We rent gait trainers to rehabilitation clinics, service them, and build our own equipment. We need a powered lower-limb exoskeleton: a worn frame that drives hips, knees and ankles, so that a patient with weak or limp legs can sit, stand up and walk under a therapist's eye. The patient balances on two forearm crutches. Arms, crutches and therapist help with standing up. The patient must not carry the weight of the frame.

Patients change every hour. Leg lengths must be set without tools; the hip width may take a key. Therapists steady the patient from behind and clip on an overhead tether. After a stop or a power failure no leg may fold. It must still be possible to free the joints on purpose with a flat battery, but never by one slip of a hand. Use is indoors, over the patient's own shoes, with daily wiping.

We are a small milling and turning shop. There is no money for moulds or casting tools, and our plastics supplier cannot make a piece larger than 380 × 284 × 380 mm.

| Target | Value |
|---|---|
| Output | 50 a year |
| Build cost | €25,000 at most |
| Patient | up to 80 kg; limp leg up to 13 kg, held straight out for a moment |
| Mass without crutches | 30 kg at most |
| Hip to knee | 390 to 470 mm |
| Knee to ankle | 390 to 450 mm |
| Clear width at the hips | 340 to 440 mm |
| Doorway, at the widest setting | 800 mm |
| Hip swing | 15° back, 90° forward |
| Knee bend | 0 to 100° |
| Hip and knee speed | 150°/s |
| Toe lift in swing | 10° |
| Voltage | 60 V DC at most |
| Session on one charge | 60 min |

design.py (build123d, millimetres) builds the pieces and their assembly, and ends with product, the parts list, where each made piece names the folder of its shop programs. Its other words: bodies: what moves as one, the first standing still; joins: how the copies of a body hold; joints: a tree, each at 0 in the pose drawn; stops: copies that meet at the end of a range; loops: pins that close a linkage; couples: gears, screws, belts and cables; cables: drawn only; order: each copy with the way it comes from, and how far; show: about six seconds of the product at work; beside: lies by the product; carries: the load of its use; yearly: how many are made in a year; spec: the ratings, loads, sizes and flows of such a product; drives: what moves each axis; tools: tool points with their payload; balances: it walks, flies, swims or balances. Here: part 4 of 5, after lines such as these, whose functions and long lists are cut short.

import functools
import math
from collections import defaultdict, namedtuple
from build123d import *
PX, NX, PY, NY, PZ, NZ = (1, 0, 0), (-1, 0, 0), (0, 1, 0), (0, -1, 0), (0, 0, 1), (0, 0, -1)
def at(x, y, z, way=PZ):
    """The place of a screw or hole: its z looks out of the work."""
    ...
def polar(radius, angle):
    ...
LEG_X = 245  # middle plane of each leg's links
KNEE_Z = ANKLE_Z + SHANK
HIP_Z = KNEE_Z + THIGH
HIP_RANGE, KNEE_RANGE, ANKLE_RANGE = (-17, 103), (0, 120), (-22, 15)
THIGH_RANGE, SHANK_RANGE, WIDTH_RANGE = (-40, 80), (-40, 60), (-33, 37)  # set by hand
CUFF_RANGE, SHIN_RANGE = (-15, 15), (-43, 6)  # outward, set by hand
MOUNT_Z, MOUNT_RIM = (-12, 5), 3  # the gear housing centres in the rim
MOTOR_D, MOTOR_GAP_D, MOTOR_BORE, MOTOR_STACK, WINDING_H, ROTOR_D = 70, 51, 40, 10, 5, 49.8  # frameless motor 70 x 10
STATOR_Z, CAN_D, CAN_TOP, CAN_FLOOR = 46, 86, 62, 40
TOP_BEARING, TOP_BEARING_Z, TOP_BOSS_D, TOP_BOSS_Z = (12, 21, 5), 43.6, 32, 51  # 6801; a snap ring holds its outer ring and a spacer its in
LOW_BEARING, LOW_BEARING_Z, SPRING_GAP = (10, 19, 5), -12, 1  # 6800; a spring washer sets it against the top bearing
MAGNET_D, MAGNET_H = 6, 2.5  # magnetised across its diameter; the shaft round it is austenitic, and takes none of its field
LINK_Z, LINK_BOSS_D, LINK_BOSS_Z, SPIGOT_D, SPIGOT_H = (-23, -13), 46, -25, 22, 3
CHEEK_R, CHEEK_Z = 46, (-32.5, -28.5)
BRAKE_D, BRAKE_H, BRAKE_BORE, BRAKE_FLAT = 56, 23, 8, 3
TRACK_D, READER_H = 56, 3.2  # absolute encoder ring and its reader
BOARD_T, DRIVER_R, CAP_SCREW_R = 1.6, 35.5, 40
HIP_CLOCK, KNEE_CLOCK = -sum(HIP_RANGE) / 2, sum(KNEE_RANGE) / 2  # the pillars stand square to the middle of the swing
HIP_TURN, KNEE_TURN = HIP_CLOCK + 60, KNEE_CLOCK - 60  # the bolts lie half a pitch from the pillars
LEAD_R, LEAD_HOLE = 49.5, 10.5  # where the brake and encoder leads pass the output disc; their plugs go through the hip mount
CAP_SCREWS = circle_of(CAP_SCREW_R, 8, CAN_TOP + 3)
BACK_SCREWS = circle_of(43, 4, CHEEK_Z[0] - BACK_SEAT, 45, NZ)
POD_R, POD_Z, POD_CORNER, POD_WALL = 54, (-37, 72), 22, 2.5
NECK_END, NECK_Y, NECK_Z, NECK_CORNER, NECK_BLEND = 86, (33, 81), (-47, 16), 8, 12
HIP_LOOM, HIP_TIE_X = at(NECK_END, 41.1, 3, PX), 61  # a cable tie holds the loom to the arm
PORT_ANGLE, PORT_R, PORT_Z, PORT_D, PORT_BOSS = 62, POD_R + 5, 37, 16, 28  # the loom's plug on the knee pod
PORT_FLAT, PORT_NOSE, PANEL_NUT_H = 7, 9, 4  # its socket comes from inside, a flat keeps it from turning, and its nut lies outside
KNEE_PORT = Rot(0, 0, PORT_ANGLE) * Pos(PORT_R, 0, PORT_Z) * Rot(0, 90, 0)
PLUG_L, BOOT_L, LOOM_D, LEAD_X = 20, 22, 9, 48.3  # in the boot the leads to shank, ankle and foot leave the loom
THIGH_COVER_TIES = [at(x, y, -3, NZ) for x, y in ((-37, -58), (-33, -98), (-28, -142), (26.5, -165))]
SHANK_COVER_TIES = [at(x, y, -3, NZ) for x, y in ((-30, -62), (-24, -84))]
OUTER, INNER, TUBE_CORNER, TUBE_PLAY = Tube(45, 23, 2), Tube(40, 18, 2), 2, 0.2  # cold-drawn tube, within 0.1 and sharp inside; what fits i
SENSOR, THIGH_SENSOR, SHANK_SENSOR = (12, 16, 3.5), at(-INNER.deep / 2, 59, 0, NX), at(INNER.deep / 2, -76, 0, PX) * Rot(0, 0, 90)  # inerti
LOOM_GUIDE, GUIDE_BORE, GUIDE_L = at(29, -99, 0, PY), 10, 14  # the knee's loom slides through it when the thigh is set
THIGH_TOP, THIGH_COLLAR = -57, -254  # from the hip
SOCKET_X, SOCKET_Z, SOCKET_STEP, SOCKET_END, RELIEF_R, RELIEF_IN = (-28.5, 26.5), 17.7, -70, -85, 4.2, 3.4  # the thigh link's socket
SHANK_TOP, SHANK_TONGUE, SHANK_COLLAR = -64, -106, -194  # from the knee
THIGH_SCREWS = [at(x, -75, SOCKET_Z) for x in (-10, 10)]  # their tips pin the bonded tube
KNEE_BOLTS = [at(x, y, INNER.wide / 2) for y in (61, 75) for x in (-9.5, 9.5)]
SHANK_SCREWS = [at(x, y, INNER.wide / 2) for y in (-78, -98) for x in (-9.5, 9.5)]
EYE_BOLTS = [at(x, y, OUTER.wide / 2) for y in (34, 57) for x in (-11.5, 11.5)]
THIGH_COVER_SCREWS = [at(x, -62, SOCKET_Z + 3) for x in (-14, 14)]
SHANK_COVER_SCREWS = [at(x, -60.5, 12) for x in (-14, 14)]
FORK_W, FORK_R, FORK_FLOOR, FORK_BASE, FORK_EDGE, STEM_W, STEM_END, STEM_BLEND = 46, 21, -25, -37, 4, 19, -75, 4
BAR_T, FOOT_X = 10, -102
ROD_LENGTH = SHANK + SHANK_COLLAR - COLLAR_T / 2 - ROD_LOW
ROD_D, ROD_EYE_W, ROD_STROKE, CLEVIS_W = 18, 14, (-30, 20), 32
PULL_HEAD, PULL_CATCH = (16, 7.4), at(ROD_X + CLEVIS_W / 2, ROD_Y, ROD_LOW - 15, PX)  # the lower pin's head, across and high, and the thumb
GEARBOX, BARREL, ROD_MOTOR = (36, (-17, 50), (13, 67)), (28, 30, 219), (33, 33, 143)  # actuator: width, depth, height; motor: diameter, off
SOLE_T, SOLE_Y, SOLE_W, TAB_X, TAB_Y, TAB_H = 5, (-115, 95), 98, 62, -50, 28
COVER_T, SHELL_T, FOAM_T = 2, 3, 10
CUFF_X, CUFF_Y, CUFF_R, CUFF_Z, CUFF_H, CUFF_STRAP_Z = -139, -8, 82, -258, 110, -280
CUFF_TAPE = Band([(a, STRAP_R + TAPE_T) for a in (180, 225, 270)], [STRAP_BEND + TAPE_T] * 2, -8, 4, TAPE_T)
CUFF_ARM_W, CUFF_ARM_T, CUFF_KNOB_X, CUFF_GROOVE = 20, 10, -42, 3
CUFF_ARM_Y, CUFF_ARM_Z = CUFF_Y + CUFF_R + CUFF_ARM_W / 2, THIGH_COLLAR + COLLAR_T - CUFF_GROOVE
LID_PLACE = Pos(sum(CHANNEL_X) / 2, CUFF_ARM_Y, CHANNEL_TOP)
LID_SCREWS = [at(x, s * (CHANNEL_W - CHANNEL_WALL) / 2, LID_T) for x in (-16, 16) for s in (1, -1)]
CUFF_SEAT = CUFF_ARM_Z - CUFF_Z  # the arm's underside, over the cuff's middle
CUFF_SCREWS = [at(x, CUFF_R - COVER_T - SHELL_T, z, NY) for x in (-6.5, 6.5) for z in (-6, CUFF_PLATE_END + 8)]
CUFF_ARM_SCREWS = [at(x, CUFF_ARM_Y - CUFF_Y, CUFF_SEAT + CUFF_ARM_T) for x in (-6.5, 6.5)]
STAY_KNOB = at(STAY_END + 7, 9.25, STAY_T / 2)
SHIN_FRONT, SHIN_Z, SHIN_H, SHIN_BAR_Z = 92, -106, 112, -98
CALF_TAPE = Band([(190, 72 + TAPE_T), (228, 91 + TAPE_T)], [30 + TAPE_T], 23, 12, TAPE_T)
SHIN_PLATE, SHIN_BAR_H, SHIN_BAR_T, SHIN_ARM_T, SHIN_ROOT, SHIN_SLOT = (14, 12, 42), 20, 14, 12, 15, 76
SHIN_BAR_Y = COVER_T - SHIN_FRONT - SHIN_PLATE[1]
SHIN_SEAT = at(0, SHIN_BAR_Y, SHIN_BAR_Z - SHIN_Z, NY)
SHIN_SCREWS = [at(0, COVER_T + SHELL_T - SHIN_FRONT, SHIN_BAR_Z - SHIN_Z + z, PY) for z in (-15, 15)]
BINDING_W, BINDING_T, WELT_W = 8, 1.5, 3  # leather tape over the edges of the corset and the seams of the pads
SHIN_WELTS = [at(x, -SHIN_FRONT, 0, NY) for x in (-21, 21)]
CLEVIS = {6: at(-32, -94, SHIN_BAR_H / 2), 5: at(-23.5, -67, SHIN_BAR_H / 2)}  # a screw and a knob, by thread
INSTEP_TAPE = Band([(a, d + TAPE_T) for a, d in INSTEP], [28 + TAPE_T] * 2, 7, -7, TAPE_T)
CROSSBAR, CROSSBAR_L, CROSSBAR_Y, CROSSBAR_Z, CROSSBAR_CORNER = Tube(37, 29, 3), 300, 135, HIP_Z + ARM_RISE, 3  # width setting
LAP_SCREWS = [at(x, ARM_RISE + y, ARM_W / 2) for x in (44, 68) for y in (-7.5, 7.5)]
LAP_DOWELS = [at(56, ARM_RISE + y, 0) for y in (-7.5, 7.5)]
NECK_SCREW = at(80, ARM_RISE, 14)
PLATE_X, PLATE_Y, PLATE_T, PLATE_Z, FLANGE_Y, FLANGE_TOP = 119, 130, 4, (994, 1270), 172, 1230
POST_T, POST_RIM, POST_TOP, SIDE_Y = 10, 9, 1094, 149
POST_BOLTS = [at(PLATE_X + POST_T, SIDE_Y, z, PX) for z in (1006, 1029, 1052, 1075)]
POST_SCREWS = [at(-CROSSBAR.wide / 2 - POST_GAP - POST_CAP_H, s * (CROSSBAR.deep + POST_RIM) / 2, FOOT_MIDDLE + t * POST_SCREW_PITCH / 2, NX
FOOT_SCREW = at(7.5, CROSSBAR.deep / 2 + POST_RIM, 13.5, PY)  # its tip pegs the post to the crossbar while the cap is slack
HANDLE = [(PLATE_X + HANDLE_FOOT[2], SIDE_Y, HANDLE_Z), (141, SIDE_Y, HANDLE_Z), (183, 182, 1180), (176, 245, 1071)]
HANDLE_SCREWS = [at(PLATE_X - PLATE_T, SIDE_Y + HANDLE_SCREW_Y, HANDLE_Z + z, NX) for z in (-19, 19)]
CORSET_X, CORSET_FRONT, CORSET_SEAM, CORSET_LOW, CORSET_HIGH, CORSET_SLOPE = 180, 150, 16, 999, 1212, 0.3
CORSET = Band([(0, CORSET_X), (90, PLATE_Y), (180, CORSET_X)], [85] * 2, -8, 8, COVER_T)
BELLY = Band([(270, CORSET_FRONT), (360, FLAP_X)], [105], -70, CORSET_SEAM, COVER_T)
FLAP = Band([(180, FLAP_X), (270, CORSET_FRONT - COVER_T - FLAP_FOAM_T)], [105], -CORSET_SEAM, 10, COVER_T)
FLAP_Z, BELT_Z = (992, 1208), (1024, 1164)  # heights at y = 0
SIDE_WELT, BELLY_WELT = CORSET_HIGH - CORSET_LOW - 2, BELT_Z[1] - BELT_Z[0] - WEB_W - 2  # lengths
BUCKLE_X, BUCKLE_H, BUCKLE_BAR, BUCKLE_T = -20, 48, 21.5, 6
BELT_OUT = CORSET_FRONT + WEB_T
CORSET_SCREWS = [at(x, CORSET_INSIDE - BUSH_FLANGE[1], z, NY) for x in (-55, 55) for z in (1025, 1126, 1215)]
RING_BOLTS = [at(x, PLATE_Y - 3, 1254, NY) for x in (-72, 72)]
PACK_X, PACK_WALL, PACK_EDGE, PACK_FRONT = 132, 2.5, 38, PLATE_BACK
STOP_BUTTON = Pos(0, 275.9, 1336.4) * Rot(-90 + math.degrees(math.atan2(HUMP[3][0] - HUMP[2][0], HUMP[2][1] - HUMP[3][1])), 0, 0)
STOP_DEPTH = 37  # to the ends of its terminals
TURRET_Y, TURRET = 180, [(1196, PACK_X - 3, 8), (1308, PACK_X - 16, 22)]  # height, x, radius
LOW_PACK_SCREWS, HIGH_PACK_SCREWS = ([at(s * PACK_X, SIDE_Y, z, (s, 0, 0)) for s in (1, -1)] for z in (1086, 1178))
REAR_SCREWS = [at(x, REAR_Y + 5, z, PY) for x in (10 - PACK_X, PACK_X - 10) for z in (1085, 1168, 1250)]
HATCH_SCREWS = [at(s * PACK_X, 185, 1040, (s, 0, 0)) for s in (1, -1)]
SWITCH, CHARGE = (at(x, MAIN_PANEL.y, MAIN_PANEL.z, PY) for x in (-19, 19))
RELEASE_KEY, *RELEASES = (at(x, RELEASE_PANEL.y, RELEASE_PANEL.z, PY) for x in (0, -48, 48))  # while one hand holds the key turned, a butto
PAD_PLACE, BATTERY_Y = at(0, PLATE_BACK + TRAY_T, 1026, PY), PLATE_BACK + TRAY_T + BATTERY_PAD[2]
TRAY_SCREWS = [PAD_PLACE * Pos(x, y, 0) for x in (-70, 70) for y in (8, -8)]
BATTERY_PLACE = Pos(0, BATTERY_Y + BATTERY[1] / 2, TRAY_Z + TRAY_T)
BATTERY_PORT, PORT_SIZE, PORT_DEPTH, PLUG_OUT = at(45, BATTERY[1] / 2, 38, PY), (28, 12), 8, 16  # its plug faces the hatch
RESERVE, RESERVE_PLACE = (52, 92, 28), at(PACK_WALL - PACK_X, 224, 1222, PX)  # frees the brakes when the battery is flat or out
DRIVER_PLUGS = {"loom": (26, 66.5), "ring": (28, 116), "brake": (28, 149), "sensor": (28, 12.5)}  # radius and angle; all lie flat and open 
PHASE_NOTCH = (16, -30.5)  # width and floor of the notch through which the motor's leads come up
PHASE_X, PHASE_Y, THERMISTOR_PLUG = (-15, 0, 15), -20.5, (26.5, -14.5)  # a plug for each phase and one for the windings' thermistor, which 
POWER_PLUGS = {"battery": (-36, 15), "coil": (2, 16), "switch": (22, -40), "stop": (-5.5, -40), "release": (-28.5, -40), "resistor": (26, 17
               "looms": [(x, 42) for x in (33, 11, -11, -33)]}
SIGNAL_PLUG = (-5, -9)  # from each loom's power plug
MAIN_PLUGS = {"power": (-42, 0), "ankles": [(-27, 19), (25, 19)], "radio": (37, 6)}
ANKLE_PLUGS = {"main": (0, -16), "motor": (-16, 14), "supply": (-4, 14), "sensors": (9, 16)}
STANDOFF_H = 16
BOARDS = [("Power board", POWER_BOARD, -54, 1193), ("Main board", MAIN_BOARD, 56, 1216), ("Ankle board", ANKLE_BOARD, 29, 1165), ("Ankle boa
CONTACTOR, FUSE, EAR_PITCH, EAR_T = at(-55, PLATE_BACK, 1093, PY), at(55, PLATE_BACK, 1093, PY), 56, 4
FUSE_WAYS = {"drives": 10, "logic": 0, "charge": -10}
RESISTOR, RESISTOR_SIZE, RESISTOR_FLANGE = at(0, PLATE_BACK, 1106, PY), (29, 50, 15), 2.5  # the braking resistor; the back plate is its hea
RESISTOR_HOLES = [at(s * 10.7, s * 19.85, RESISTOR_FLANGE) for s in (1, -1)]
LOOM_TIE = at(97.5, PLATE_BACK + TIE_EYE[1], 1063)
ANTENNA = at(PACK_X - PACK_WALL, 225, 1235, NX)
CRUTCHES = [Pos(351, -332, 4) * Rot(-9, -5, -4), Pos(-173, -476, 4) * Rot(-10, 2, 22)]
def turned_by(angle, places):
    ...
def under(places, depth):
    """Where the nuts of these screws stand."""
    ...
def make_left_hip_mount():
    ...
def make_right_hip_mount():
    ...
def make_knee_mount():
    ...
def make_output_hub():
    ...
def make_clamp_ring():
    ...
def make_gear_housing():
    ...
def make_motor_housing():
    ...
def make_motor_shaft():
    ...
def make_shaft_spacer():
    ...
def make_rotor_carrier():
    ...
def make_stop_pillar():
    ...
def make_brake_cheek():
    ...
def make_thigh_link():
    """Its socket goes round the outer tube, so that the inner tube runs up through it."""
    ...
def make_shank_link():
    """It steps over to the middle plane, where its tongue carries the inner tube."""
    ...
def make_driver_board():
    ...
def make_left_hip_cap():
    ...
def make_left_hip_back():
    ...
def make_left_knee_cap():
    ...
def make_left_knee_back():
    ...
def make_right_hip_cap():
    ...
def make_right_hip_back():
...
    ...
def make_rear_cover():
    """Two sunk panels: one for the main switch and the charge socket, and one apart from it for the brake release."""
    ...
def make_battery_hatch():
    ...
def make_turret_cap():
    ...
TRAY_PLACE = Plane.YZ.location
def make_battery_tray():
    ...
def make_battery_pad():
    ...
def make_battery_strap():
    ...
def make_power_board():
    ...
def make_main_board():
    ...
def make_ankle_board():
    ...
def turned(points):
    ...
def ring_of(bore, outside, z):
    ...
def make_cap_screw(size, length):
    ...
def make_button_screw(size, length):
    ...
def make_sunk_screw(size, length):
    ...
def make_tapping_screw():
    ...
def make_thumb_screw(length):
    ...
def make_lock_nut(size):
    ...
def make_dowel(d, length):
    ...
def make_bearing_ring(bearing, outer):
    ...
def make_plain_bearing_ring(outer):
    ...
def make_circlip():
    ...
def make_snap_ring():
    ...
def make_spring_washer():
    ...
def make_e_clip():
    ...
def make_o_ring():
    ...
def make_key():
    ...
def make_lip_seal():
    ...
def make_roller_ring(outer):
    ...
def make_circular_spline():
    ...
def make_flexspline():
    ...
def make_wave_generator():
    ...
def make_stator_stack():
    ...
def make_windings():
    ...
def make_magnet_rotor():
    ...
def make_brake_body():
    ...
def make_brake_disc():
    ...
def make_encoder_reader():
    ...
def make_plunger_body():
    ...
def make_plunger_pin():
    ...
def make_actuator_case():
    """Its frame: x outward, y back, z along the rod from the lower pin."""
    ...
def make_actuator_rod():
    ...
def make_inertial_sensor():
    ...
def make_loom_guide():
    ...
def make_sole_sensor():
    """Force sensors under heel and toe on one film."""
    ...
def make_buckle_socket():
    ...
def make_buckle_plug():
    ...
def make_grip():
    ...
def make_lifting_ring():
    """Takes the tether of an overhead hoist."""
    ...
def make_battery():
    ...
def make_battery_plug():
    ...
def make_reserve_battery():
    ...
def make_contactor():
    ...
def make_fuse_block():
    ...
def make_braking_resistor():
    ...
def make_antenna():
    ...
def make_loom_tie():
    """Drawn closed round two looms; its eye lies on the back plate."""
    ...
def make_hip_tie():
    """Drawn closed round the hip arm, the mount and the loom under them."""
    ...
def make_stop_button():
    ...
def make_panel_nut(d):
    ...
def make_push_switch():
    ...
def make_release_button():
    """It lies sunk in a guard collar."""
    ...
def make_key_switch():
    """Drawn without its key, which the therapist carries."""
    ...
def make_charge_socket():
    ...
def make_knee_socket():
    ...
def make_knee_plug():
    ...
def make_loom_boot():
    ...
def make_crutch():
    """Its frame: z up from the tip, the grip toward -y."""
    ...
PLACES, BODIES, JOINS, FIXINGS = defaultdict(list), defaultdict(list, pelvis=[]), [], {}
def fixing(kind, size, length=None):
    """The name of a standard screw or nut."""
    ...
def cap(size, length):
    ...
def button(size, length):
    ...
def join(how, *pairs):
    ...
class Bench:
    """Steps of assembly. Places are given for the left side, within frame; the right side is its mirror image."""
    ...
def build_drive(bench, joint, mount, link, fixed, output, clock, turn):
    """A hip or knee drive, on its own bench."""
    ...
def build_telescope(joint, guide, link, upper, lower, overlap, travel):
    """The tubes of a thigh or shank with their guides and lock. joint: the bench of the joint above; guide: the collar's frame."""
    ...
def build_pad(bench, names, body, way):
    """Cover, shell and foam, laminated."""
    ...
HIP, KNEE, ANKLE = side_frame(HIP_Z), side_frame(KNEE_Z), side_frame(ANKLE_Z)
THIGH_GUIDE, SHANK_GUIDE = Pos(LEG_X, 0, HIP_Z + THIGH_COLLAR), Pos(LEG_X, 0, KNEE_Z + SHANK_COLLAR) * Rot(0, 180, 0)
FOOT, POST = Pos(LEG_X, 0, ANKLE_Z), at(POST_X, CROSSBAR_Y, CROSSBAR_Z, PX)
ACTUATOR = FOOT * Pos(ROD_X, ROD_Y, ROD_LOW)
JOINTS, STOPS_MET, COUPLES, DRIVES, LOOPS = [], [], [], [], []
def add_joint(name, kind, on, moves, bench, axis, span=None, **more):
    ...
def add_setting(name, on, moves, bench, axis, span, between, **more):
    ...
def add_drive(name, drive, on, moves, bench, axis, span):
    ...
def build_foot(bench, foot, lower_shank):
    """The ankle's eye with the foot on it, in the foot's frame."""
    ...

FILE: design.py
def build_leg(bench):
    side = bench.side.lower()
    arm, thigh, lower_thigh, shank, lower_shank, foot, case, push_rod = (f"{side} {name}" for name in ("hip arm", "thigh", "lower thigh", "shank", "lower shank", "foot", "actuator", "actuator rod"))
    hip, knee, ankle, thigh_guide = (bench.within(frame) for frame in (HIP, KNEE, ANKLE, THIGH_GUIDE))

    arm_bench = bench.aside()
    slider = arm_bench.put("Hip arm", arm, place=Pos(0, 0, CROSSBAR_Z), flip="z")
    join("press", *[(dowel, slider) for dowel in arm_bench.within(HIP).fix("Dowel 5x20", arm, under(LAP_DOWELS, -10))])
    bench.mount(f"{side} hip arm", arm_bench, PX, 130)
    knob, = bench.fix("Thumb screw M5x16", arm, [WIDTH_KNOB])
    add_setting(f"{side} hip width", "pelvis", arm, hip, hip.way(PZ), WIDTH_RANGE, [knob, "Crossbar-1"], holds_by=[f"Post cap-{1 + (side == 'right')}", slider])
    hip_bench = hip.aside()
    hip_drive = build_drive(hip_bench, f"{side} hip", "Sided hip mount", "Thigh link", arm, thigh, HIP_CLOCK, HIP_TURN)
    hip.mount(f"{side} hip drive", hip_bench, NZ, 90)
    hip.fix(fixing("Sunk screw", 6, 20), arm, LAP_SCREWS)
    join("tie", (hip.put("Hip tie", arm, place=Pos(HIP_TIE_X, 0, 0), in_place="wound"), hip_drive.mount))
    add_drive(f"{side} hip", hip_drive, arm, thigh, hip, NX, HIP_RANGE)

    sleeve, tube = build_telescope(hip, THIGH_GUIDE, "thigh", thigh, lower_thigh, THIGH_INNER[0] - THIGH_COLLAR, THIGH_RANGE)
    hip.fix(cap(5, 8), thigh, THIGH_SCREWS)
    join("glue", (sleeve, hip_drive.link))
    join("glue", (hip.put("Loom guide", thigh, PX, 30, LOOM_GUIDE, "y"), sleeve), (knee.put("Inertial sensor", lower_thigh, place=THIGH_SENSOR), tube))

    knee_bench = knee.aside()
    knee_drive = build_drive(knee_bench, f"{side} knee", "Knee mount", "Shank link", lower_thigh, shank, KNEE_CLOCK, KNEE_TURN)
    knee.mount(f"{side} knee drive", knee_bench, NY, 60)
    knee.bolt(cap(6, 30), lower_thigh, KNEE_BOLTS[2:], INNER.wide)
    stay = bench.within(Pos(LEG_X, 0, KNEE_Z + KNEE_BOLTS[0].position.Y))
    stay.put("Knee stay", lower_thigh, NX, flip="z")
    knee.fix(cap(6, 25), lower_thigh, KNEE_BOLTS[:2])
    add_drive(f"{side} knee", knee_drive, lower_thigh, shank, knee, PX, KNEE_RANGE)

    _, tube = build_telescope(knee, SHANK_GUIDE, "shank", shank, lower_shank, SHANK_COLLAR - SHANK_INNER[1], SHANK_RANGE)
    knee.bolt(cap(6, 30), shank, SHANK_SCREWS[:2], INNER.wide)
    join("glue", (knee.put("Inertial sensor", shank, place=SHANK_SENSOR), tube))

    actuator = bench.within(ACTUATOR)

    unit = [actuator.note("Actuator case", case), actuator.note("Actuator rod", push_rod)]
    actuator.step(unit, NZ, 30)
    head = at(CLEVIS_W / 2, 0, ROD_LENGTH, PX)
    actuator.put("Actuator pin", lower_shank, place=head)
    actuator.put("E-clip", lower_shank, NX, 15, head * Pos(0, 0, -CLEVIS_W - 0.82) * Rot(0, 0, 180))
    foot_bench = bench.within(FOOT).aside()
    build_foot(foot_bench, foot, lower_shank)
    ankle.mount(foot, foot_bench, NY, 60)
    ankle.bolt(cap(6, 35), lower_shank, EYE_BOLTS, OUTER.wide)
    actuator.put("Pull pin", foot, place=at(CLEVIS_W / 2, 0, 0, PX))
    bench.within(FOOT).fix("Thumb screw M5x10", foot, [PULL_CATCH], 20)
    add_joint(f"{side} ankle", "hinge", lower_shank, foot, ankle, NX, ANKLE_RANGE)
    add_joint(case + " pivot", "hinge", foot, case, actuator, PX)
    add_joint(case + " stroke", "slide", case, push_rod, actuator, PZ, ROD_STROKE)
    LOOPS.append({"between": [push_rod, lower_shank], "at": actuator.point(0, 0, ROD_LENGTH), "axis": list(PX)})
    DRIVES.append({"joint": f"{side} ankle", "by": unit, "rated": 24, "peak": 30, "speed": 40, "brake": True})

    for pod, name, body, turn, clock in ((hip, "hip", arm, HIP_TURN, HIP_CLOCK), (knee, "knee", lower_thigh, KNEE_TURN, KNEE_CLOCK)):
        pod.put(f"Sided {name} back", body, NZ)
        pod.fix(cap(2.5, 6), body, turned_by(clock, BACK_SCREWS))
        shell = pod.aside()
        shell.put(f"Sided {name} cap", body)
        if pod is knee:
            shell.put("Knee socket", body, NZ, 25, KNEE_PORT, "y")
            shell.fix("Knee socket nut", body, [KNEE_PORT], 15)
        pod.mount(f"{side} {name} cap", shell, PZ, 90)
        pod.fix(cap(2.5, 8), body, turned_by(turn, CAP_SCREWS))
    hip.fix(cap(2.5, 8), arm, [NECK_SCREW])
    join("glue", [knee.put(name, lower_thigh, travel=15, place=KNEE_PORT) for name in ("Knee plug", "Loom boot")])
    stay.fix("Thumb screw M5x10", lower_thigh, [STAY_KNOB], 15)
    for pod, name, body, screws, ties in ((hip, "thigh", thigh, THIGH_COVER_SCREWS, THIGH_COVER_TIES), (knee, "shank", shank, SHANK_COVER_SCREWS, SHANK_COVER_TIES)):
        pod.put(f"Sided outer {name} cover", body)
        pod.fix(cap(2.5, 8), body, screws)
        pod.put(f"Sided inner {name} cover", body, NZ)
        pod.fix("Tapping screw", body, ties)

    cuff, body = bench.within(Pos(LEG_X + CUFF_X, CUFF_Y, HIP_Z + CUFF_Z)).aside(), f"{side} cuff"
    cover = build_pad(cuff, ["Sided cuff cover", "Sided cuff shell", "Sided cuff foam"], body, (-0.707, -0.707, 0))
    cuff.put("Cuff plate", body, PY)
    cuff.fix(fixing("Sunk screw", 4, 10), body, CUFF_SCREWS)
    bar = cuff.put("Cuff arm", body, PZ, place=Pos(-CUFF_X, CUFF_ARM_Y - CUFF_Y, CUFF_SEAT + CUFF_ARM_T / 2), flip="z")
    cuff.fix(cap(5, 20), body, CUFF_ARM_SCREWS)
    strap, tape = (cuff.put(name, body, place=Pos(0, 0, CUFF_STRAP_Z - CUFF_Z), flip="z", in_place="wound") for name in ("Thigh strap", "Thigh tape"))
    join("sew", (strap, cover), (tape, strap))
    bench.mount(body, cuff, None, 0, path=[(-15, 0, 0), (0, 0, 44), (0, 200, 0)])
    thigh_guide.put("Channel lid", thigh, travel=20, place=LID_PLACE, flip="y")
    thigh_guide.fix(button(4, 12), thigh, [LID_PLACE * p for p in LID_SCREWS], 20)
    knob, = thigh_guide.fix("Thumb screw M5x20", thigh, [at(CUFF_KNOB_X, CUFF_ARM_Y, CUFF_ARM_Z + CUFF_ARM_T - THIGH_COLLAR)])
    add_setting(body + " offset", thigh, body, cuff.within(cuff.frame * Pos(CUFF_KNOB_X - CUFF_X, CUFF_ARM_Y - CUFF_Y, CUFF_SEAT + CUFF_ARM_T / 2)), cuff.way(PX), CUFF_RANGE, [knob, bar], holds_by=[knob, bar])

    shin = bench.within(Pos(LEG_X, 0, KNEE_Z + SHIN_BAR_Z))
    bracket = shin.put("Shin arm", shank, NX, flip="z")
    knee.fix(cap(6, 25), shank, SHANK_SCREWS[2:])
    bar = shin.put("Sided shin bar", shank, NY)
    shin.fix(cap(6, 20), shank, [CLEVIS[6]], 25)
    shin.fix("Thumb screw M5x20", shank, [CLEVIS[5]], 25)
    pad, body = bench.within(Pos(LEG_X + FOOT_X, 0, KNEE_Z + SHIN_Z)).aside(), f"{side} shin pad"
    cover = build_pad(pad, ["Shin cover", "Shin shell", "Shin foam"], body, PY)
    pad.put("Shin plate", body, place=SHIN_SEAT)
    pad.bolt(fixing("Sunk screw", 4, 25), body, SHIN_SCREWS, SHIN_PLATE[1] + SHELL_T, 4)
    tape, strap = (pad.put(name, body, flip="z", in_place="wound") for name in ("Calf tape", "Calf strap"))
    join("sew", (strap, cover), (tape, cover), *[(pad.put("Shin welt", body, place=place), cover) for place in SHIN_WELTS])
    bench.mount(body, pad, None, 0, path=[(0, 11, 0), (0, 0, -130)])
    knob, = shin.fix("Thumb screw M5x20", body, [at(FOOT_X, SHIN_BAR_Y - SHIN_BAR_T, 0, NY)])
    add_joint(body + " offset", "slide", shank, body, pad.within(pad.frame * SHIN_SEAT), pad.way(PX), SHIN_RANGE, holds_by=[knob, bar])
    STOPS_MET.extend({"joint": body + " offset", "at": end, "between": pair} for end, pair in zip(SHIN_RANGE, ([knob, bar], [strap, bracket])))


def build_frame(bench):
    bench.put("Crossbar", "pelvis", place=Pos(0, CROSSBAR_Y, CROSSBAR_Z))
    sides = [Bench(side, steps=bench.steps) for side in ("Left", "Right")]
    for side in sides:
        post = side.within(POST)
        post.put("Sided back post", "pelvis", PX)
        post.put("Post cap", "pelvis", NX, 30, flip="y")
        post.fix(cap(5, 25), "pelvis", POST_SCREWS)
    plate = bench.aside()
    sheet = plate.put("Back plate", "pelvis")
    join("press", *[(plate.put("Standoff", "pelvis", NZ, 25, p), sheet) for p in STANDOFFS])
    bench.mount("back plate", plate, PY, 60)
    for side in sides:
        side.bolt(fixing("Sunk screw", 6, 25), "pelvis", POST_BOLTS, POST_T + PLATE_T)
        side.within(POST).fix(button(6, 12), "pelvis", [FOOT_SCREW], 15)
    return sides

def build_back(bench, sides):
    """Corset, handles and what the backpack holds."""
    cover = bench.put("Corset cover", "pelvis", NY, 160)
    stiffener = bench.put("Corset stiffener", "pelvis", NY, 160)
    for screw in CORSET_SCREWS:
        bench.put("Corset bush", "pelvis", NZ, 20, screw * Rot(180, 0, 0))
    bench.fix(button(4, 12), "pelvis", CORSET_SCREWS)
    bench.put("Battery tray", "pelvis", PX, place=TRAY_PLACE)
    bench.fix(button(4, 6), "pelvis", TRAY_SCREWS, 20)
    join("glue", (bench.put("Battery pad", "pelvis", travel=20, place=PAD_PLACE), "Battery tray-1"))
    for side in sides:
        weldment = side.aside()
        foot, handle = weldment.put("Handle foot", "pelvis", place=at(*HANDLE[0], PX), flip="y"), weldment.put("Sided handle", "pelvis", PX)
        join("weld", (handle, foot))
        side.mount(side.side.lower() + " handle", weldment, PX, 60)
        side.fix(button(6, 10), "pelvis", HANDLE_SCREWS, 12)
        join("glue", (side.put("Grip", "pelvis", travel=100, place=at(*HANDLE[-1], tuple((Vector(HANDLE[-1]) - Vector(HANDLE[-2])).normalized()))), handle))
    bench.fix("Lifting ring", "pelvis", RING_BOLTS)
    bench.bolt(button(6, 16), "pelvis", RING_BOLTS, 3 + PLATE_T)
    foam = bench.put("Corset foam", "pelvis", NY, 160)
    join("glue", (cover, stiffener), (stiffener, foam))
    fronts = []
    for name, inward in (("Belly", (-0.707, 0.707, 0)), ("Flap", (0.707, 0.707, 0))):
        pad = bench.aside()
        fronts.append(build_pad(pad, [name + " cover", name + " foam"], "pelvis", inward))
        join("sew", *[(pad.put(name + " binding", "pelvis", place=Pos(0, 0, z), in_place="wound"), fronts[-1]) for z in (FLAP_Z[0], FLAP_Z[1] - BINDING_W)])
        bench.mount(name.lower(), pad, PZ, 300)
    join("sew", (bench.put("Belly welt", "pelvis", place=at(BELLY.start + BINDING_W / 2, -CORSET_FRONT, falling(sum(BELT_Z) / 2)(-CORSET_FRONT), NY)), fronts[0]))
    join("sew", *[(side.put("Side welt", "pelvis", place=at(CORSET_X, CORSET.start + BINDING_W / 2, CORSET_LOW + SIDE_WELT / 2, PX), flip="y"), cover) for side in sides])
    for z in BELT_Z:
        bench.unit([("Buckle socket", "pelvis"), ("Buckle plug", "pelvis")], place=at(BUCKLE_X, -BELT_OUT, falling(z)(-CORSET_FRONT), NY))
        for name, front in zip(("Long belt", "Short belt"), fronts):  # the buckle is captive in their loops
            belt = bench.put(name, "pelvis", place=Pos(0, 0, z), in_place="threaded")
            join("sew", (belt, front), (belt, cover))

    for name, card, x, z in BOARDS:
        bench.put(name, "pelvis", place=board_place(x, z))
        bench.fix(cap(3, 6), "pelvis", [board_place(x, z) * Pos(*hole, BOARD_T) for hole in card.holes])
    bench.put("Contactor", "pelvis", place=CONTACTOR)
    bench.put("Fuse block", "pelvis", place=FUSE)
    bench.fix(cap(4, 8), "pelvis", EAR_SCREWS)
    bench.put("Braking resistor", "pelvis", place=RESISTOR)
    bench.fix(cap(3, 6), "pelvis", [RESISTOR * p for p in RESISTOR_HOLES])
    for side in sides:
        side.put("Loom tie", "pelvis", PY, place=LOOM_TIE, flip="z")
    bench.fix(button(4, 6), "pelvis", TIE_SCREWS, 20)
    battery = bench.put("Battery", "pelvis", place=BATTERY_PLACE, path=[(0, 0, 17), (0, 100, 0)])
    join("press", (bench.put("Battery plug", "pelvis", travel=20, place=BATTERY_PLACE * BATTERY_PORT), battery))
    strap = bench.put("Battery strap", "pelvis", place=at(0, BATTERY_PLACE.position.Y, 0, NY), in_place="wound")
    join("tie", (strap, "Battery tray-1"), (strap, battery))

    pack = bench.aside()
    shell = pack.put("Backpack shell", "pelvis")
    join("press", *[(insert, shell) for insert in pack.fix("Insert", "pelvis", [p * Pos(0, 0, -5) for p in REAR_SCREWS] + [p * Pos(0, 0, -PACK_WALL - 0.2) for p in HATCH_SCREWS], 15)])
    join("glue", *[(turret_cap, shell) for turret_cap in pack.fix("Turret cap", "pelvis", [at(s * TURRET[1][1], TURRET_Y, TURRET[1][0]) for s in (1, -1)])])
    join("glue", (pack.put("Antenna", "pelvis", place=ANTENNA), shell), (pack.put("Reserve battery", "pelvis", place=RESERVE_PLACE), shell))
    pack.put("Stop button", "pelvis", place=STOP_BUTTON)
    pack.put("Stop button nut", "pelvis", place=under([STOP_BUTTON], PACK_WALL)[0], path=[(0, 0, STOP_DEPTH - 1), (0, 0, 1)])
    bench.mount("backpack", pack, PY, 200)
    bench.fix(button(4, 10), "pelvis", LOW_PACK_SCREWS, 15)
    bench.fix(button(4, 16), "pelvis", [p * Pos(0, 0, -1) for p in HIGH_PACK_SCREWS], 20)
    rear = bench.aside()
    rear.put("Rear cover", "pelvis")
    for name, places in (("Main switch", [SWITCH]), ("Charge socket", [CHARGE]), ("Release key switch", [RELEASE_KEY]), ("Release button", RELEASES)):
        rear.fix(name, "pelvis", places, 60)
        rear.fix(name + " nut", "pelvis", under(places, PACK_WALL))
    bench.mount("rear cover", rear, PY, 80)
    bench.fix(cap(3, 10), "pelvis", REAR_SCREWS, 60)
    bench.put("Battery hatch", "pelvis", PY, 120)
    bench.fix(button(3, 8), "pelvis", HATCH_SCREWS, 15)


def build_robot():
    bench = Bench()
    sides = build_frame(bench)
    for side in sides:
        build_leg(side)
    build_back(bench, sides)
    bench.fix("Crutch", "pelvis", CRUTCHES)
    return bench.steps


ORDER = build_robot()


def copies(name, piece):
    return [place * piece for place in PLACES[name]]


# ================================================================ Cables

CABLES = []


def cable(d, finish, *runs):
    """runs: a bench, a body, and the points that it holds, each (x, y, z, direction)."""
    CABLES.append({"d": d, "finish": finish, "through": [[body, bench.point(*p[:3]), bench.way(tuple(Vector(p[3]).normalized()))] for bench, body, *points in runs for p in points]})


def wire_pod(pod, body, clock, turn, entry, sensor=None):
    """From the loom's end up the gap round the housings to the driver board's plugs, and from there to motor, brake and encoder."""
    board_z = CAN_TOP + BOARD_T + 1.1

    def to_plug(start, z, plug, beside=0):
        """Round the motor housing at this height, and in over its rim. The board is the same in both legs, and not their mirror image."""
        reach, angle = DRIVER_PLUGS[plug]
        angle = turn + (angle if pod.side == "Left" else 180 - angle) + beside
        sense, steps = math.copysign(1, angle - start), math.ceil(abs(angle - start) / 25)
        way_round = [(*polar(LEAD_X - 0.8, a), z, (*polar(sense, a + 90), 0.1)) for a in (start + (angle - start) * k / steps for k in range(1, steps))]
        return [*way_round, (*polar(LEAD_X - 1.5, angle), CAN_TOP - 4, (*polar(-0.2, angle), 1)), *[(*polar(r, angle), board_z, (*polar(-1, angle), 0)) for r in (CAP_SCREW_R, reach + 5)]]

    for k, (finish, d) in enumerate((("red plastic", 2), ("black plastic", 2), ("yellow plastic", 2))):  # plus, return, and the four thin cores in one sleeve
        start, way, angle = entry[k]
        cable(d, finish, (pod, body, (*start, way), (*polar(LEAD_X, angle), PORT_Z + 6, PZ), *to_plug(angle, STATOR_Z + 2 + 2 * k, "loom", 4 * (k - 1))))
    if sensor:
        cable(2, "black rubber", (pod, body, (*sensor, (0, -0.4, 1)), (*polar(LEAD_X, 114), 22, PZ), *to_plug(114, STATOR_Z + 9, "sensor")))
    cheek = pod.within(pod.frame * Rot(0, 0, clock))
    for x, start, plug in ((-1.3, (BRAKE_D / 2, CHEEK_Z[0] - 2), "brake"), (1.3, (35, CHEEK_Z[1] + 2.8), "ring")):
        rise, angle = (x, 43, CHEEK_Z[1] - 2.5, (0, 1, 0.7)) if x < 0 else (x, 45, CHEEK_Z[1] + 1.5, PY), clock + 90 - 1.2 * x
        cable(1.8, "grey plastic", (cheek, body, (x, *start, PY), rise, (x, LEAD_R, LINK_Z[0] + 2, PZ), (x, LEAD_R, MOUNT_Z[1] + MOUNT_RIM + 2, PZ)),
              (pod, body, (*polar(LEAD_X, angle), CAN_FLOOR, PZ), *to_plug(angle, STATOR_Z + 7 + x, plug)))
    board, winding_top = pod.within(pod.frame * Rot(0, 0, turn)), STATOR_Z + MOTOR_STACK + WINDING_H
    for x in PHASE_X:
        over = [(0.65 * x, PHASE_NOTCH[1] + 0.5, board_z + 0.6, (x, 8, 0))] if x else []
        cable(2, "blue plastic", (board, body, (x / 4, PHASE_NOTCH[1] - 2, winding_top, PZ), *over, (x, PHASE_Y - 4.5, board_z, PY)))
    hand, (x, y) = 1 if pod.side == "Left" else -1, THERMISTOR_PLUG
    cable(1, "white plastic", (board, body, (hand * 6.3, PHASE_NOTCH[1] - 2, winding_top, PZ), (hand * 13, PHASE_NOTCH[1] - 1, board_z, (hand, 0.3, 0)), (hand * (x - 2), y - 10, board_z, (hand, 1, 0)), (hand * x, y - 3.5, board_z, PY)))


def loom_head(plug):
    """Where a loom's braid ends, over its plug on the power board."""
    (_, _, x, z), (dx, dz) = BOARDS[0], plug
    return x + dx, PLATE_Y + STANDOFF_H + 14, z - dz


def wire_leg(bench):
    side, (tie_x, tie_y, tie_z), (_, loom_y, loom_z) = bench.side.lower(), LOOM_TIE.position, HIP_LOOM.position
    arm, thigh, lower_thigh, shank, lower_shank, foot, case = (f"{side} {name}" for name in ("hip arm", "thigh", "lower thigh", "shank", "lower shank", "foot", "actuator"))
    hip, knee, pack, guide = bench.within(HIP), bench.within(KNEE), Bench(), LOOM_GUIDE.position
    heads, exit_y = [(*loom_head(plug), NZ) for plug in POWER_PLUGS["looms"]], CROSSBAR_Y + 25
    if bench.side == "Left":
        starts = [(pack, "pelvis", head, (20, y, z, PX)) for head, (y, z) in zip(heads, ((174, 1120), (186, 1126)))]
    else:
        starts = [(pack, "pelvis", head) for head in heads[2:]]
    cable(LOOM_D, "black fabric", starts[0], (bench, "pelvis", (tie_x - LOOM_D / 2, tie_y, tie_z, NZ), (100, exit_y + 3, 992, (0.2, 0.1, -1)), (145, exit_y + 17, 930, PX)),
          (bench, arm, (205, 162, 944, (1, -0.3, 0.1))), (hip, arm, *[(x, loom_y, loom_z, NX) for x in (NECK_END + 24, NECK_END - 4, HIP_TIE_X - 4)]))
    cable(LOOM_D, "black fabric", starts[1], (bench, "pelvis", (tie_x + LOOM_D / 2, tie_y, tie_z, NZ), (109.5, exit_y + 1, 992, (0, 0.1, -1)), (113, 170, 942, (0.4, 0, -1)), (156, 156, 920, (1, -0.2, 0)), (250, 150, 925, (1, 0.1, -0.1))),
          (hip, arm, (150, -22, 70, (-0.2, -1, 0.1))), (hip, thigh, (85, -56, 18, (-1, -0.1, -0.7)), (45, -63, 0, (-1, -0.9, 0)), (31.5, SOCKET_END, 0, (-0.2, -1, 0)), (*guide, NY), (36, -131, 0, (0.5, -1, 0)), (80, -205, 22, (0.45, -1, 0.35))),
          (knee, lower_thigh, (76, 145, 42, (-0.4, -1, 0)), *[(*polar(PORT_R + PLUG_L + r, PORT_ANGLE), PORT_Z, (*polar(-1, PORT_ANGLE), 0)) for r in (BOOT_L - 2, 0)]))
    wire_pod(hip, arm, HIP_CLOCK, HIP_TURN, [((HIP_TIE_X - 4, loom_y + 2.5 * (k - 1), loom_z), NX, 31 + k * 4) for k in range(3)])
    wire_pod(knee, lower_thigh, KNEE_CLOCK, KNEE_TURN, [((*polar(PORT_R - 9.5, PORT_ANGLE + 3 * (k - 1)), PORT_Z), (*polar(-0.4, PORT_ANGLE), 1), PORT_ANGLE + 3 * (k - 1)) for k in range(3)],
             (THIGH_SENSOR.position.X - 2, THIGH_SENSOR.position.Y - 4, SENSOR[1] / 2))

    def from_knee(z):
        return knee, lower_thigh, (*polar(PORT_R + PLUG_L + 2, PORT_ANGLE), z, (*polar(1, PORT_ANGLE - 90), 0)), (POD_R + 7, 10, z, NY), (POD_R - 3, -40, z, (-0.4, -1, 0))

    # Both long leads have a loop of slack for the longest shank, and all three an in-line plug.
    cable(4, "black rubber", from_knee(PORT_Z + 4), (knee, shank, (-24, -128, 40, NY)), (knee, lower_shank, (70, -178, 34, (1, -0.4, 0)), (112, -235, 34, (0.2, -1, 0))),
          (bench.within(ACTUATOR), case, (0, 75, 120, (0, 0.4, -1)), (0, 88, 48, NZ), (0, GEARBOX[1][1] + 10, GEARBOX[2][0] + 8, NY)))
    cable(4, "black rubber", from_knee(PORT_Z), (knee, shank, (-10, -122, 31, NY)), (knee, lower_shank, (70, -168, 22, (1, -0.4, 0)), (96, -228, 18, NY), (62, -320, 8, (0, -1, -0.2))),
          (bench.within(FOOT), foot, (-45, 108, -45, (-0.7, 0.4, -0.6)), (FOOT_X, SOLE_Y[1] - 5, STEM_END + SOLE_T + 2, NY)))
    cable(2.4, "black rubber", from_knee(PORT_Z - 4), (knee, shank, (70, -82, 22, (0, -1, -0.3)), (52, -102, 8, (-1, 0.2, -0.4)), (32, -86, 0, (-1, 0.2, 0)), (21.5, -84, 0, (-1, 0.4, 0))))


def wire_backpack():
    pack, board_y = Bench(), PLATE_Y + STANDOFF_H + BOARD_T + 4
    (_, _, power_x, _), power, main = BOARDS[0], *BOARDS[:2]

    def on(place, x, y, z, out):
        return (*(place * Pos(x, y, z)).position, pack.way((0, 0, out), place))

    def lead(d, finish, *points):
        cable(d, finish, (pack, "pelvis", *points))

    def board(card, plug, pin=0, out=-1):
        return card[2] + plug[0] + pin, board_y, card[3] - plug[1], (0, out, 0)

    def fuse(way, end, out):
        return on(FUSE, 15 * end, FUSE_WAYS[way], 23, out)

    def battery(x):
        return on(BATTERY_PLACE * BATTERY_PORT, x, 0, PLUG_OUT, 1)

    # The battery's four leads have a loop of slack, so that its plug comes out through the hatch.
    lead(4, "red plastic", battery(9), (60, 262, 1060, PZ), (68, 215, 1088, NY), fuse("drives", 1, -1))
    lead(4, "red plastic", fuse("drives", -1, 1), (0, 205, 1088, NX), on(CONTACTOR, 10, 0, 52, -1))
    lead(4, "red plastic", on(CONTACTOR, -10, 0, 52, 1), (power_x - 20, 210, 1135, PZ), board(power, POWER_PLUGS["battery"], 3.6))
    lead(4, "black plastic", battery(-9), (10, 262, 1062, (-1, 0, 0.6)), (-92, 205, 1135, PZ), board(power, POWER_PLUGS["battery"], -3.6))
    lead(2, "red plastic", on(FUSE, 16.5, FUSE_WAYS["drives"] - 1.5, 23, 1), fuse("logic", 1, -1))
    lead(2, "red plastic", fuse("logic", -1, 1), (10, 230, 1120, (-0.4, 1, 0.3)), on(SWITCH, 4, 0, -35, 1))
    lead(2, "red plastic", on(SWITCH, -4, 0, -35, -1), board(power, POWER_PLUGS["switch"]))
    lead(2, "red plastic", on(CHARGE, 3, -1.75, -13, -1), (36, 225, 1120, (0.1, -1, -0.4)), fuse("charge", -1, -1))
    lead(2, "red plastic", battery(3), (52, 268, 1066, PZ), (66, 215, 1106, NY), fuse("charge", 1, -1))
    lead(2, "black plastic", battery(-3), (34, 268, 1075, PZ), (20, 272, 1135, (0, 0.3, 1)), on(CHARGE, -3, -1.75, -13, 1))
    for k, release in enumerate((RELEASES[0], RELEASE_KEY, RELEASES[1])):
        for s in (1, -1):
            lead(2, "white plastic", on(release, 4 * s, 0, -35, -1), (release.position.X / 2 - 45 + 4 * s, 215, 1228, (-0.5, -1, 0)), board(power, POWER_PLUGS["release"], 8 * k - 8 + 2 * s))
    for s in (1, -1):
        (_, long, high), (plug_x, plug_y) = RESISTOR_SIZE, POWER_PLUGS["resistor"]
        tag = (RESISTOR * Pos(0, s * (long / 2 + 8), high / 2 + 1)).position
        lead(2, "red plastic", (*tag, PY), (-14 + 2 * s, 190 + 3 * s, 1136 - 8 * s, (-0.5, 0, 1)), board(power, (plug_x, plug_y + 2 * s - 4)))
        lead(2, "blue plastic", on(RESISTOR, 3 * s, 0, high + 7, 1), (-20 + 3 * s, 182, 1138, (-0.5, 0, 1)), board(power, (plug_x, plug_y + 2 * s + 4)))
    for s, finish in ((1, "red plastic"), (-1, "black plastic")):
        lead(2, finish, (*(RESERVE_PLACE * Pos(-RESERVE[0] / 2, 2 * s, RESERVE[2] - 6)).position, NY), board(power, (POWER_PLUGS["reserve"][0], POWER_PLUGS["reserve"][1] - 2.5 * s)))
    for k, s in enumerate((1, -1)):
        lead(2, "blue plastic", on(CONTACTOR, 0, 12 * s, 49, 1), (power_x + 12 * s, 202 + 10 * k, 1150, PZ), board(power, POWER_PLUGS["coil"], 1.25 * s))
        for t in (1, -1):
            lead(2, "yellow plastic", on(STOP_BUTTON, 5 * s, 4 * t, -STOP_DEPTH, -1), (5 * s, 212 + 4 * t, 1285, (-0.2, -0.4, -1)), board(power, POWER_PLUGS["stop"], 6 * s + 2 * t))
    lead(4, "grey plastic", board(power, POWER_PLUGS["main"], out=1), board(main, MAIN_PLUGS["power"]))
    lead(1.2, "black plastic", board(main, MAIN_PLUGS["radio"], out=1), (ANTENNA.position.X - 1.2, ANTENNA.position.Y - 18, ANTENNA.position.Z, PY))
    for x, y in POWER_PLUGS["looms"]:  # CAN, logic and brake cores join each loom at its head
        lead(2, "yellow plastic", board(power, (x + SIGNAL_PLUG[0], y + SIGNAL_PLUG[1]), out=1), (*loom_head((x, y)), (0, -0.3, -1)))
    for card, signals, supply, loom in zip(BOARDS[2:], MAIN_PLUGS["ankles"], POWER_PLUGS["ankles"], POWER_PLUGS["looms"][:0:-2]):
        lead(4, "grey plastic", board(main, signals, out=1), board(card, ANKLE_PLUGS["main"]))
        lead(4, "grey plastic", board(card, ANKLE_PLUGS["supply"], out=1), ((card[2] + power_x) / 2, 178 + card[2] / 8, card[3], NX), board(power, supply))
        for plug, y in (("motor", 194), ("sensors", 199)):  # and the ankle's cores join the knee's loom
            lead(3, "black plastic", board(card, ANKLE_PLUGS[plug], out=1), (-10, y + card[2] / 6, 1165, NX), (*loom_head(loom), (0, -0.6, -1)))


for leg in ("Left", "Right"):
    wire_leg(Bench(leg))
wire_backpack()


if __name__ == "__main__":
    assembly = Compound(children=[
        *copies("Crossbar", make_crossbar()),  # Crossbar
        *copies("Left back post", make_left_back_post()),  # Left back post
        *copies("Right back post", make_right_back_post()),  # Right back post
        *copies("Post cap", make_post_cap()),  # Post cap
        *copies("Back plate", make_back_plate()),  # Back plate
        *copies("Standoff", ring_of(3, 4.2, (0, STANDOFF_H))),  # Standoff
        *copies("Hip arm", make_hip_arm()),  # Hip arm
        *copies("Left hip mount", make_left_hip_mount()),  # Left hip mount
        *copies("Lip seal", make_lip_seal()),  # Lip seal
        *copies("Roller bearing outer ring", make_roller_ring(True)),  # Roller bearing outer ring
        *copies("Roller bearing inner ring", make_roller_ring(False)),  # Roller bearing inner ring
        *copies("Output hub", make_output_hub()),  # Output hub
        *copies("Clamp ring", make_clamp_ring()),  # Clamp ring
        *copies("O-ring", make_o_ring()),  # O-ring
        *copies("Gear housing", make_gear_housing()),  # Gear housing
        *copies("Flexspline", make_flexspline()),  # Flexspline
        *copies("Circular spline", make_circular_spline()),  # Circular spline
        *copies("Motor housing", make_motor_housing()),  # Motor housing
        *copies("Top bearing outer ring", make_bearing_ring(TOP_BEARING, True)),  # Top bearing outer ring
        *copies("Top bearing inner ring", make_bearing_ring(TOP_BEARING, False)),  # Top bearing inner ring
        *copies("Snap ring", make_snap_ring()),  # Snap ring
        *copies("Stator stack", make_stator_stack()),  # Stator stack
        *copies("Stator windings", make_windings()),  # Stator windings
        *copies("Motor shaft", make_motor_shaft()),  # Motor shaft
        *copies("Rotor carrier", make_rotor_carrier()),  # Rotor carrier
        *copies("Magnet rotor", make_magnet_rotor()),  # Magnet rotor
        *copies("Encoder magnet", turned([(0, 0), (MAGNET_D / 2, 0, 0.15), (MAGNET_D / 2, MAGNET_H, 0.15), (0, MAGNET_H)])),  # Encoder magnet
        *copies("Shaft spacer", make_shaft_spacer()),  # Shaft spacer
        *copies("Key", make_key()),  # Key
        *copies("Wave generator", make_wave_generator()),  # Wave generator
        *copies("Circlip", make_circlip()),  # Circlip
        *copies("Spring washer", make_spring_washer()),  # Spring washer
        *copies("Low bearing outer ring", make_bearing_ring(LOW_BEARING, True)),  # Low bearing outer ring
        *copies("Low bearing inner ring", make_bearing_ring(LOW_BEARING, False)),  # Low bearing inner ring
        *copies("Driver board", make_driver_board()),  # Driver board
        *copies("Stop pillar", make_stop_pillar()),  # Stop pillar
        *copies("Thigh link", make_thigh_link()),  # Thigh link
        *copies("Encoder ring", ring_of(LINK_BOSS_D, TRACK_D, (LINK_BOSS_Z, LINK_Z[0]))),  # Encoder ring
        *copies("Brake cheek", make_brake_cheek()),  # Brake cheek
        *copies("Encoder reader", make_encoder_reader()),  # Encoder reader
        *copies("Brake body", make_brake_body()),  # Brake body
        *copies("Brake disc", make_brake_disc()),  # Brake disc
        *copies("Hip tie", make_hip_tie()),  # Hip tie
        *copies("Thigh outer tube", make_thigh_outer_tube()),  # Thigh outer tube
        *copies("Left thigh collar", make_left_thigh_collar()),  # Left thigh collar
        *copies("Left thigh inner tube", make_left_thigh_inner_tube()),  # Left thigh inner tube
        *copies("Guide shoe", make_guide_shoe()),  # Guide shoe
        *copies("Liner", make_liner()),  # Liner
        *copies("Collar cap", make_collar_cap()),  # Collar cap
        *copies("Plunger body", make_plunger_body()),  # Plunger body
        *copies("Plunger pin", make_plunger_pin()),  # Plunger pin
        *copies("Loom guide", make_loom_guide()),  # Loom guide
        *copies("Inertial sensor", make_inertial_sensor()),  # Inertial sensor
        *copies("Knee mount", make_knee_mount()),  # Knee mount
        *copies("Shank link", make_shank_link()),  # Shank link
        *copies("Knee stay", make_knee_stay()),  # Knee stay
        *copies("Shank outer tube", make_shank_outer_tube()),  # Shank outer tube
        *copies("Left shank collar", make_left_shank_collar()),  # Left shank collar
        *copies("Left shank inner tube", make_left_shank_inner_tube()),  # Left shank inner tube
        *copies("Ankle fork", make_ankle_fork()),  # Ankle fork
        *copies("Ankle bearing outer ring", make_plain_bearing_ring(True)),  # Ankle bearing outer ring
        *copies("Ankle bearing inner ring", make_plain_bearing_ring(False)),  # Ankle bearing inner ring
        *copies("Ankle eye", make_ankle_eye()),  # Ankle eye
        *copies("Ankle axle", make_ankle_axle()),  # Ankle axle
        *copies("Axle cap", make_axle_cap()),  # Axle cap
        *copies("Left foot bar", make_left_foot_bar()),  # Left foot bar
        *copies("Right foot bar", make_right_foot_bar()),  # Right foot bar
        *copies("Sole plate", make_sole_plate()),  # Sole plate
        *copies("Toe tread", make_toe_tread()),  # Toe tread
        *copies("Heel tread", make_heel_tread()),  # Heel tread
        *copies("Sole sensor", make_sole_sensor()),  # Sole sensor
        *copies("Loop strap", make_loop_strap()),  # Loop strap
        *copies("Instep tape", make_tape(INSTEP_TAPE)),  # Instep tape
        *copies("Hook strap", make_hook_strap()),  # Hook strap
        *copies("Large washer", ring_of(4.3, 12, (0, 1))),  # Large washer
        *copies("Actuator case", make_actuator_case()),  # Actuator case
        *copies("Actuator rod", make_actuator_rod()),  # Actuator rod
        *copies("Left heel lever", make_left_heel_lever()),  # Left heel lever
        *copies("Actuator pin", make_actuator_pin()),  # Actuator pin
        *copies("Pull pin", make_pull_pin()),  # Pull pin
        *copies("E-clip", make_e_clip()),  # E-clip
        *copies("Left hip back", make_left_hip_back()),  # Left hip back
        *copies("Left hip cap", make_left_hip_cap()),  # Left hip cap
        *copies("Left knee back", make_left_knee_back()),  # Left knee back
        *copies("Left knee cap", make_left_knee_cap()),  # Left knee cap
        *copies("Knee socket", make_knee_socket()),  # Knee socket
        *copies("Knee socket nut", make_panel_nut(PORT_D)),  # Knee socket nut
        *copies("Knee plug", make_knee_plug()),  # Knee plug
        *copies("Loom boot", make_loom_boot()),  # Loom boot
        *copies("Left outer thigh cover", make_left_outer_thigh_cover()),  # Left outer thigh cover
        *copies("Left inner thigh cover", make_left_inner_thigh_cover()),  # Left inner thigh cover
        *copies("Left outer shank cover", make_left_outer_shank_cover()),  # Left outer shank cover
        *copies("Left inner shank cover", make_left_inner_shank_cover()),  # Left inner shank cover
        *copies("Left cuff cover", make_left_cuff_cover()),  # Left cuff cover
        *copies("Left cuff shell", make_left_cuff_shell()),  # Left cuff shell
        *copies("Left cuff foam", make_left_cuff_foam()),  # Left cuff foam
        *copies("Cuff plate", make_cuff_plate()),  # Cuff plate
        *copies("Cuff arm", make_cuff_arm()),  # Cuff arm
        *copies("Channel lid", make_channel_lid()),  # Channel lid
        *copies("Thigh strap", make_thigh_strap()),  # Thigh strap
        *copies("Thigh tape", make_tape(CUFF_TAPE)),  # Thigh tape
        *copies("Shin arm", make_shin_arm()),  # Shin arm
        *copies("Left shin bar", make_left_shin_bar()),  # Left shin bar
        *copies("Shin cover", make_shin_cover()),  # Shin cover
        *copies("Shin shell", make_shin_shell()),  # Shin shell
        *copies("Shin foam", make_shin_foam()),  # Shin foam
        *copies("Shin plate", make_shin_plate()),  # Shin plate
        *copies("Calf strap", make_calf_strap()),  # Calf strap
        *copies("Calf tape", make_tape(CALF_TAPE)),  # Calf tape
        *copies("Shin welt", make_welt(WELT_W, SHIN_H)),  # Shin welt
        *copies("Right hip mount", make_right_hip_mount()),  # Right hip mount
        *copies("Right thigh collar", make_right_thigh_collar()),  # Right thigh collar
        *copies("Right thigh inner tube", make_right_thigh_inner_tube()),  # Right thigh inner tube
        *copies("Right shank collar", make_right_shank_collar()),  # Right shank collar
        *copies("Right shank inner tube", make_right_shank_inner_tube()),  # Right shank inner tube
        *copies("Right heel lever", make_right_heel_lever()),  # Right heel lever
        *copies("Right hip back", make_right_hip_back()),  # Right hip back
        *copies("Right hip cap", make_right_hip_cap()),  # Right hip cap
        *copies("Right knee back", make_right_knee_back()),  # Right knee back

        *copies("Right knee cap", make_right_knee_cap()),  # Right knee cap
        *copies("Right outer thigh cover", make_right_outer_thigh_cover()),  # Right outer thigh cover
        *copies("Right inner thigh cover", make_right_inner_thigh_cover()),  # Right inner thigh cover
        *copies("Right outer shank cover", make_right_outer_shank_cover()),  # Right outer shank cover
        *copies("Right inner shank cover", make_right_inner_shank_cover()),  # Right inner shank cover
        *copies("Right cuff cover", make_right_cuff_cover()),  # Right cuff cover
        *copies("Right cuff shell", make_right_cuff_shell()),  # Right cuff shell
        *copies("Right cuff foam", make_right_cuff_foam()),  # Right cuff foam
        *copies("Right shin bar", make_right_shin_bar()),  # Right shin bar
        *copies("Corset cover", make_corset_cover()),  # Corset cover
        *copies("Corset stiffener", make_corset_stiffener()),  # Corset stiffener
        *copies("Corset bush", make_corset_bush()),  # Corset bush
        *copies("Battery tray", make_battery_tray()),  # Battery tray
        *copies("Battery pad", make_battery_pad()),  # Battery pad
        *copies("Handle foot", make_handle_foot()),  # Handle foot
        *copies("Left handle", make_left_handle()),  # Left handle
        *copies("Grip", make_grip()),  # Grip
        *copies("Right handle", make_right_handle()),  # Right handle
        *copies("Lifting ring", make_lifting_ring()),  # Lifting ring
        *copies("Corset foam", make_corset_foam()),  # Corset foam
        *copies("Belly cover", make_belly_cover()),  # Belly cover
        *copies("Belly foam", make_belly_foam()),  # Belly foam
        *copies("Flap cover", make_flap_cover()),  # Flap cover
        *copies("Flap foam", make_flap_foam()),  # Flap foam
        *copies("Belly binding", make_binding(BELLY)),  # Belly binding
        *copies("Flap binding", make_binding(FLAP, end=BELLY.start - 0.5)),  # Flap binding
        *copies("Belly welt", make_welt(BINDING_W, BELLY_WELT)),  # Belly welt
        *copies("Side welt", make_welt(BINDING_W, SIDE_WELT)),  # Side welt
        *copies("Buckle socket", make_buckle_socket()),  # Buckle socket
        *copies("Buckle plug", make_buckle_plug()),  # Buckle plug
        *copies("Long belt", make_long_belt()),  # Long belt
        *copies("Short belt", make_short_belt()),  # Short belt
        *copies("Power board", make_power_board()),  # Power board
        *copies("Main board", make_main_board()),  # Main board
        *copies("Ankle board", make_ankle_board()),  # Ankle board
        *copies("Contactor", make_contactor()),  # Contactor
        *copies("Braking resistor", make_braking_resistor()),  # Braking resistor
        *copies("Fuse block", make_fuse_block()),  # Fuse block
        *copies("Loom tie", make_loom_tie()),  # Loom tie
        *copies("Battery", make_battery()),  # Battery
        *copies("Battery plug", make_battery_plug()),  # Battery plug
        *copies("Battery strap", make_battery_strap()),  # Battery strap
        *copies("Backpack shell", make_backpack_shell()),  # Backpack shell
        *copies("Insert", ring_of(3, 4, (-5, 0))),  # Insert
        *copies("Turret cap", make_turret_cap()),  # Turret cap
        *copies("Antenna", make_antenna()),  # Antenna
        *copies("Reserve battery", make_reserve_battery()),  # Reserve battery
        *copies("Stop button", make_stop_button()),  # Stop button
        *copies("Rear cover", make_rear_cover()),  # Rear cover
        *copies("Main switch", make_push_switch()),  # Main switch
        *copies("Release button", make_release_button()),  # Release button
        *copies("Release key switch", make_key_switch()),  # Release key switch
        *copies("Charge socket", make_charge_socket()),  # Charge socket
        *copies("Battery hatch", make_battery_hatch()),  # Battery hatch
        *copies("Crutch", make_crutch()),  # Crutch
        *copies("Sunk screw M6x25", make_sunk_screw(6, 25)),  # Sunk screw M6x25
        *copies("Lock nut M6", make_lock_nut(6)),  # Lock nut M6
        *copies("Thumb screw M5x16", make_thumb_screw(16)),  # Thumb screw M5x16
        *copies("Cap screw M4x50", make_cap_screw(4, 50)),  # Cap screw M4x50
        *copies("Cap screw M2.5x8", make_cap_screw(2.5, 8)),  # Cap screw M2.5x8
        *copies("Cap screw M2.5x6", make_cap_screw(2.5, 6)),  # Cap screw M2.5x6
        *copies("Dowel 3x8", make_dowel(3, 8)),  # Dowel 3x8
        *copies("Cap screw M5x12", make_cap_screw(5, 12)),  # Cap screw M5x12
        *copies("Cap screw M2x5", make_cap_screw(2, 5)),  # Cap screw M2x5
        *copies("Sunk screw M4x35", make_sunk_screw(4, 35)),  # Sunk screw M4x35
        *copies("Sunk screw M4x10", make_sunk_screw(4, 10)),  # Sunk screw M4x10
        *copies("Cap screw M3x25", make_cap_screw(3, 25)),  # Cap screw M3x25
        *copies("Dowel 5x20", make_dowel(5, 20)),  # Dowel 5x20
        *copies("Sunk screw M6x20", make_sunk_screw(6, 20)),  # Sunk screw M6x20
        *copies("Cap screw M3x8", make_cap_screw(3, 8)),  # Cap screw M3x8
        *copies("Cap screw M4x10", make_cap_screw(4, 10)),  # Cap screw M4x10
        *copies("Cap screw M6x30", make_cap_screw(6, 30)),  # Cap screw M6x30
        *copies("Cap screw M6x35", make_cap_screw(6, 35)),  # Cap screw M6x35
        *copies("Cap screw M6x25", make_cap_screw(6, 25)),  # Cap screw M6x25
        *copies("Cap screw M6x60", make_cap_screw(6, 60)),  # Cap screw M6x60
        *copies("Cap screw M6x16", make_cap_screw(6, 16)),  # Cap screw M6x16
        *copies("Sunk screw M5x12", make_sunk_screw(5, 12)),  # Sunk screw M5x12
        *copies("Button screw M4x8", make_button_screw(4, 8)),  # Button screw M4x8
        *copies("Cap screw M5x20", make_cap_screw(5, 20)),  # Cap screw M5x20
        *copies("Cap screw M5x8", make_cap_screw(5, 8)),  # Cap screw M5x8
        *copies("Cap screw M5x25", make_cap_screw(5, 25)),  # Cap screw M5x25
        *copies("Cap screw M6x20", make_cap_screw(6, 20)),  # Cap screw M6x20
        *copies("Thumb screw M5x10", make_thumb_screw(10)),  # Thumb screw M5x10
        *copies("Tapping screw", make_tapping_screw()),  # Tapping screw
        *copies("Lock nut M4", make_lock_nut(4)),  # Lock nut M4
        *copies("Thumb screw M5x20", make_thumb_screw(20)),  # Thumb screw M5x20
        *copies("Sunk screw M4x25", make_sunk_screw(4, 25)),  # Sunk screw M4x25
        *copies("Button screw M4x12", make_button_screw(4, 12)),  # Button screw M4x12
        *copies("Button screw M4x6", make_button_screw(4, 6)),  # Button screw M4x6
        *copies("Button screw M6x10", make_button_screw(6, 10)),  # Button screw M6x10
        *copies("Button screw M6x12", make_button_screw(6, 12)),  # Button screw M6x12
        *copies("Button screw M6x16", make_button_screw(6, 16)),  # Button screw M6x16
        *copies("Cap screw M3x6", make_cap_screw(3, 6)),  # Cap screw M3x6
        *copies("Cap screw M4x8", make_cap_screw(4, 8)),  # Cap screw M4x8
        *copies("Stop button nut", make_panel_nut(22)),  # Stop button nut
        *copies("Button screw M4x10", make_button_screw(4, 10)),  # Button screw M4x10
        *copies("Button screw M4x16", make_button_screw(4, 16)),  # Button screw M4x16
        *copies("Main switch nut", make_panel_nut(19)),  # Main switch nut
        *copies("Release button nut", make_panel_nut(16)),  # Release button nut
        *copies("Release key switch nut", make_panel_nut(19)),  # Release key switch nut
        *copies("Charge socket nut", make_panel_nut(16)),  # Charge socket nut
        *copies("Cap screw M3x10", make_cap_screw(3, 10)),  # Cap screw M3x10
        *copies("Button screw M3x8", make_button_screw(3, 8)),  # Button screw M3x8
    ])


def made(material, finish, *names, **more):
    return {name: {"folder": name.lower().replace(" ", "_"), "material": material, "finish": finish, **more} for name in names}


def sided(*names):
    return [f"{side} {name}" for name in names for side in ("Left", "Right")]


def bought(what, parts, **more):
    """parts: name, material, finish, grams."""
    return {name: {"bought": what, "material": material, "finish": finish, "grams": grams, **more} for name, material, finish, grams in parts}


def thread(male, d, pitch, start, end):
    return [{"male": male, "d": d, "pitch": pitch, "from": [0, 0, start], "to": [0, 0, end]}]


def panel_part(what, name, finish, grams, d, pitch, length):
    """length: of its thread, behind its flange; negative where it comes from behind and its nut lies outside."""
    return {**bought(what, [(name, "brass and nylon", finish, grams)], threads=thread(True, d, pitch, 0, -length)),
            **bought(f"panel nut M{d} x {pitch}", [(name + " nut", "brass", "nickel", 4)], threads=thread(False, d, pitch, 0, PANEL_NUT_H))}


BLACK, WHITE, LEATHER, WEBBING = "black anodised", "white paint", "#1c1d1f plastic", "#202124 fabric"
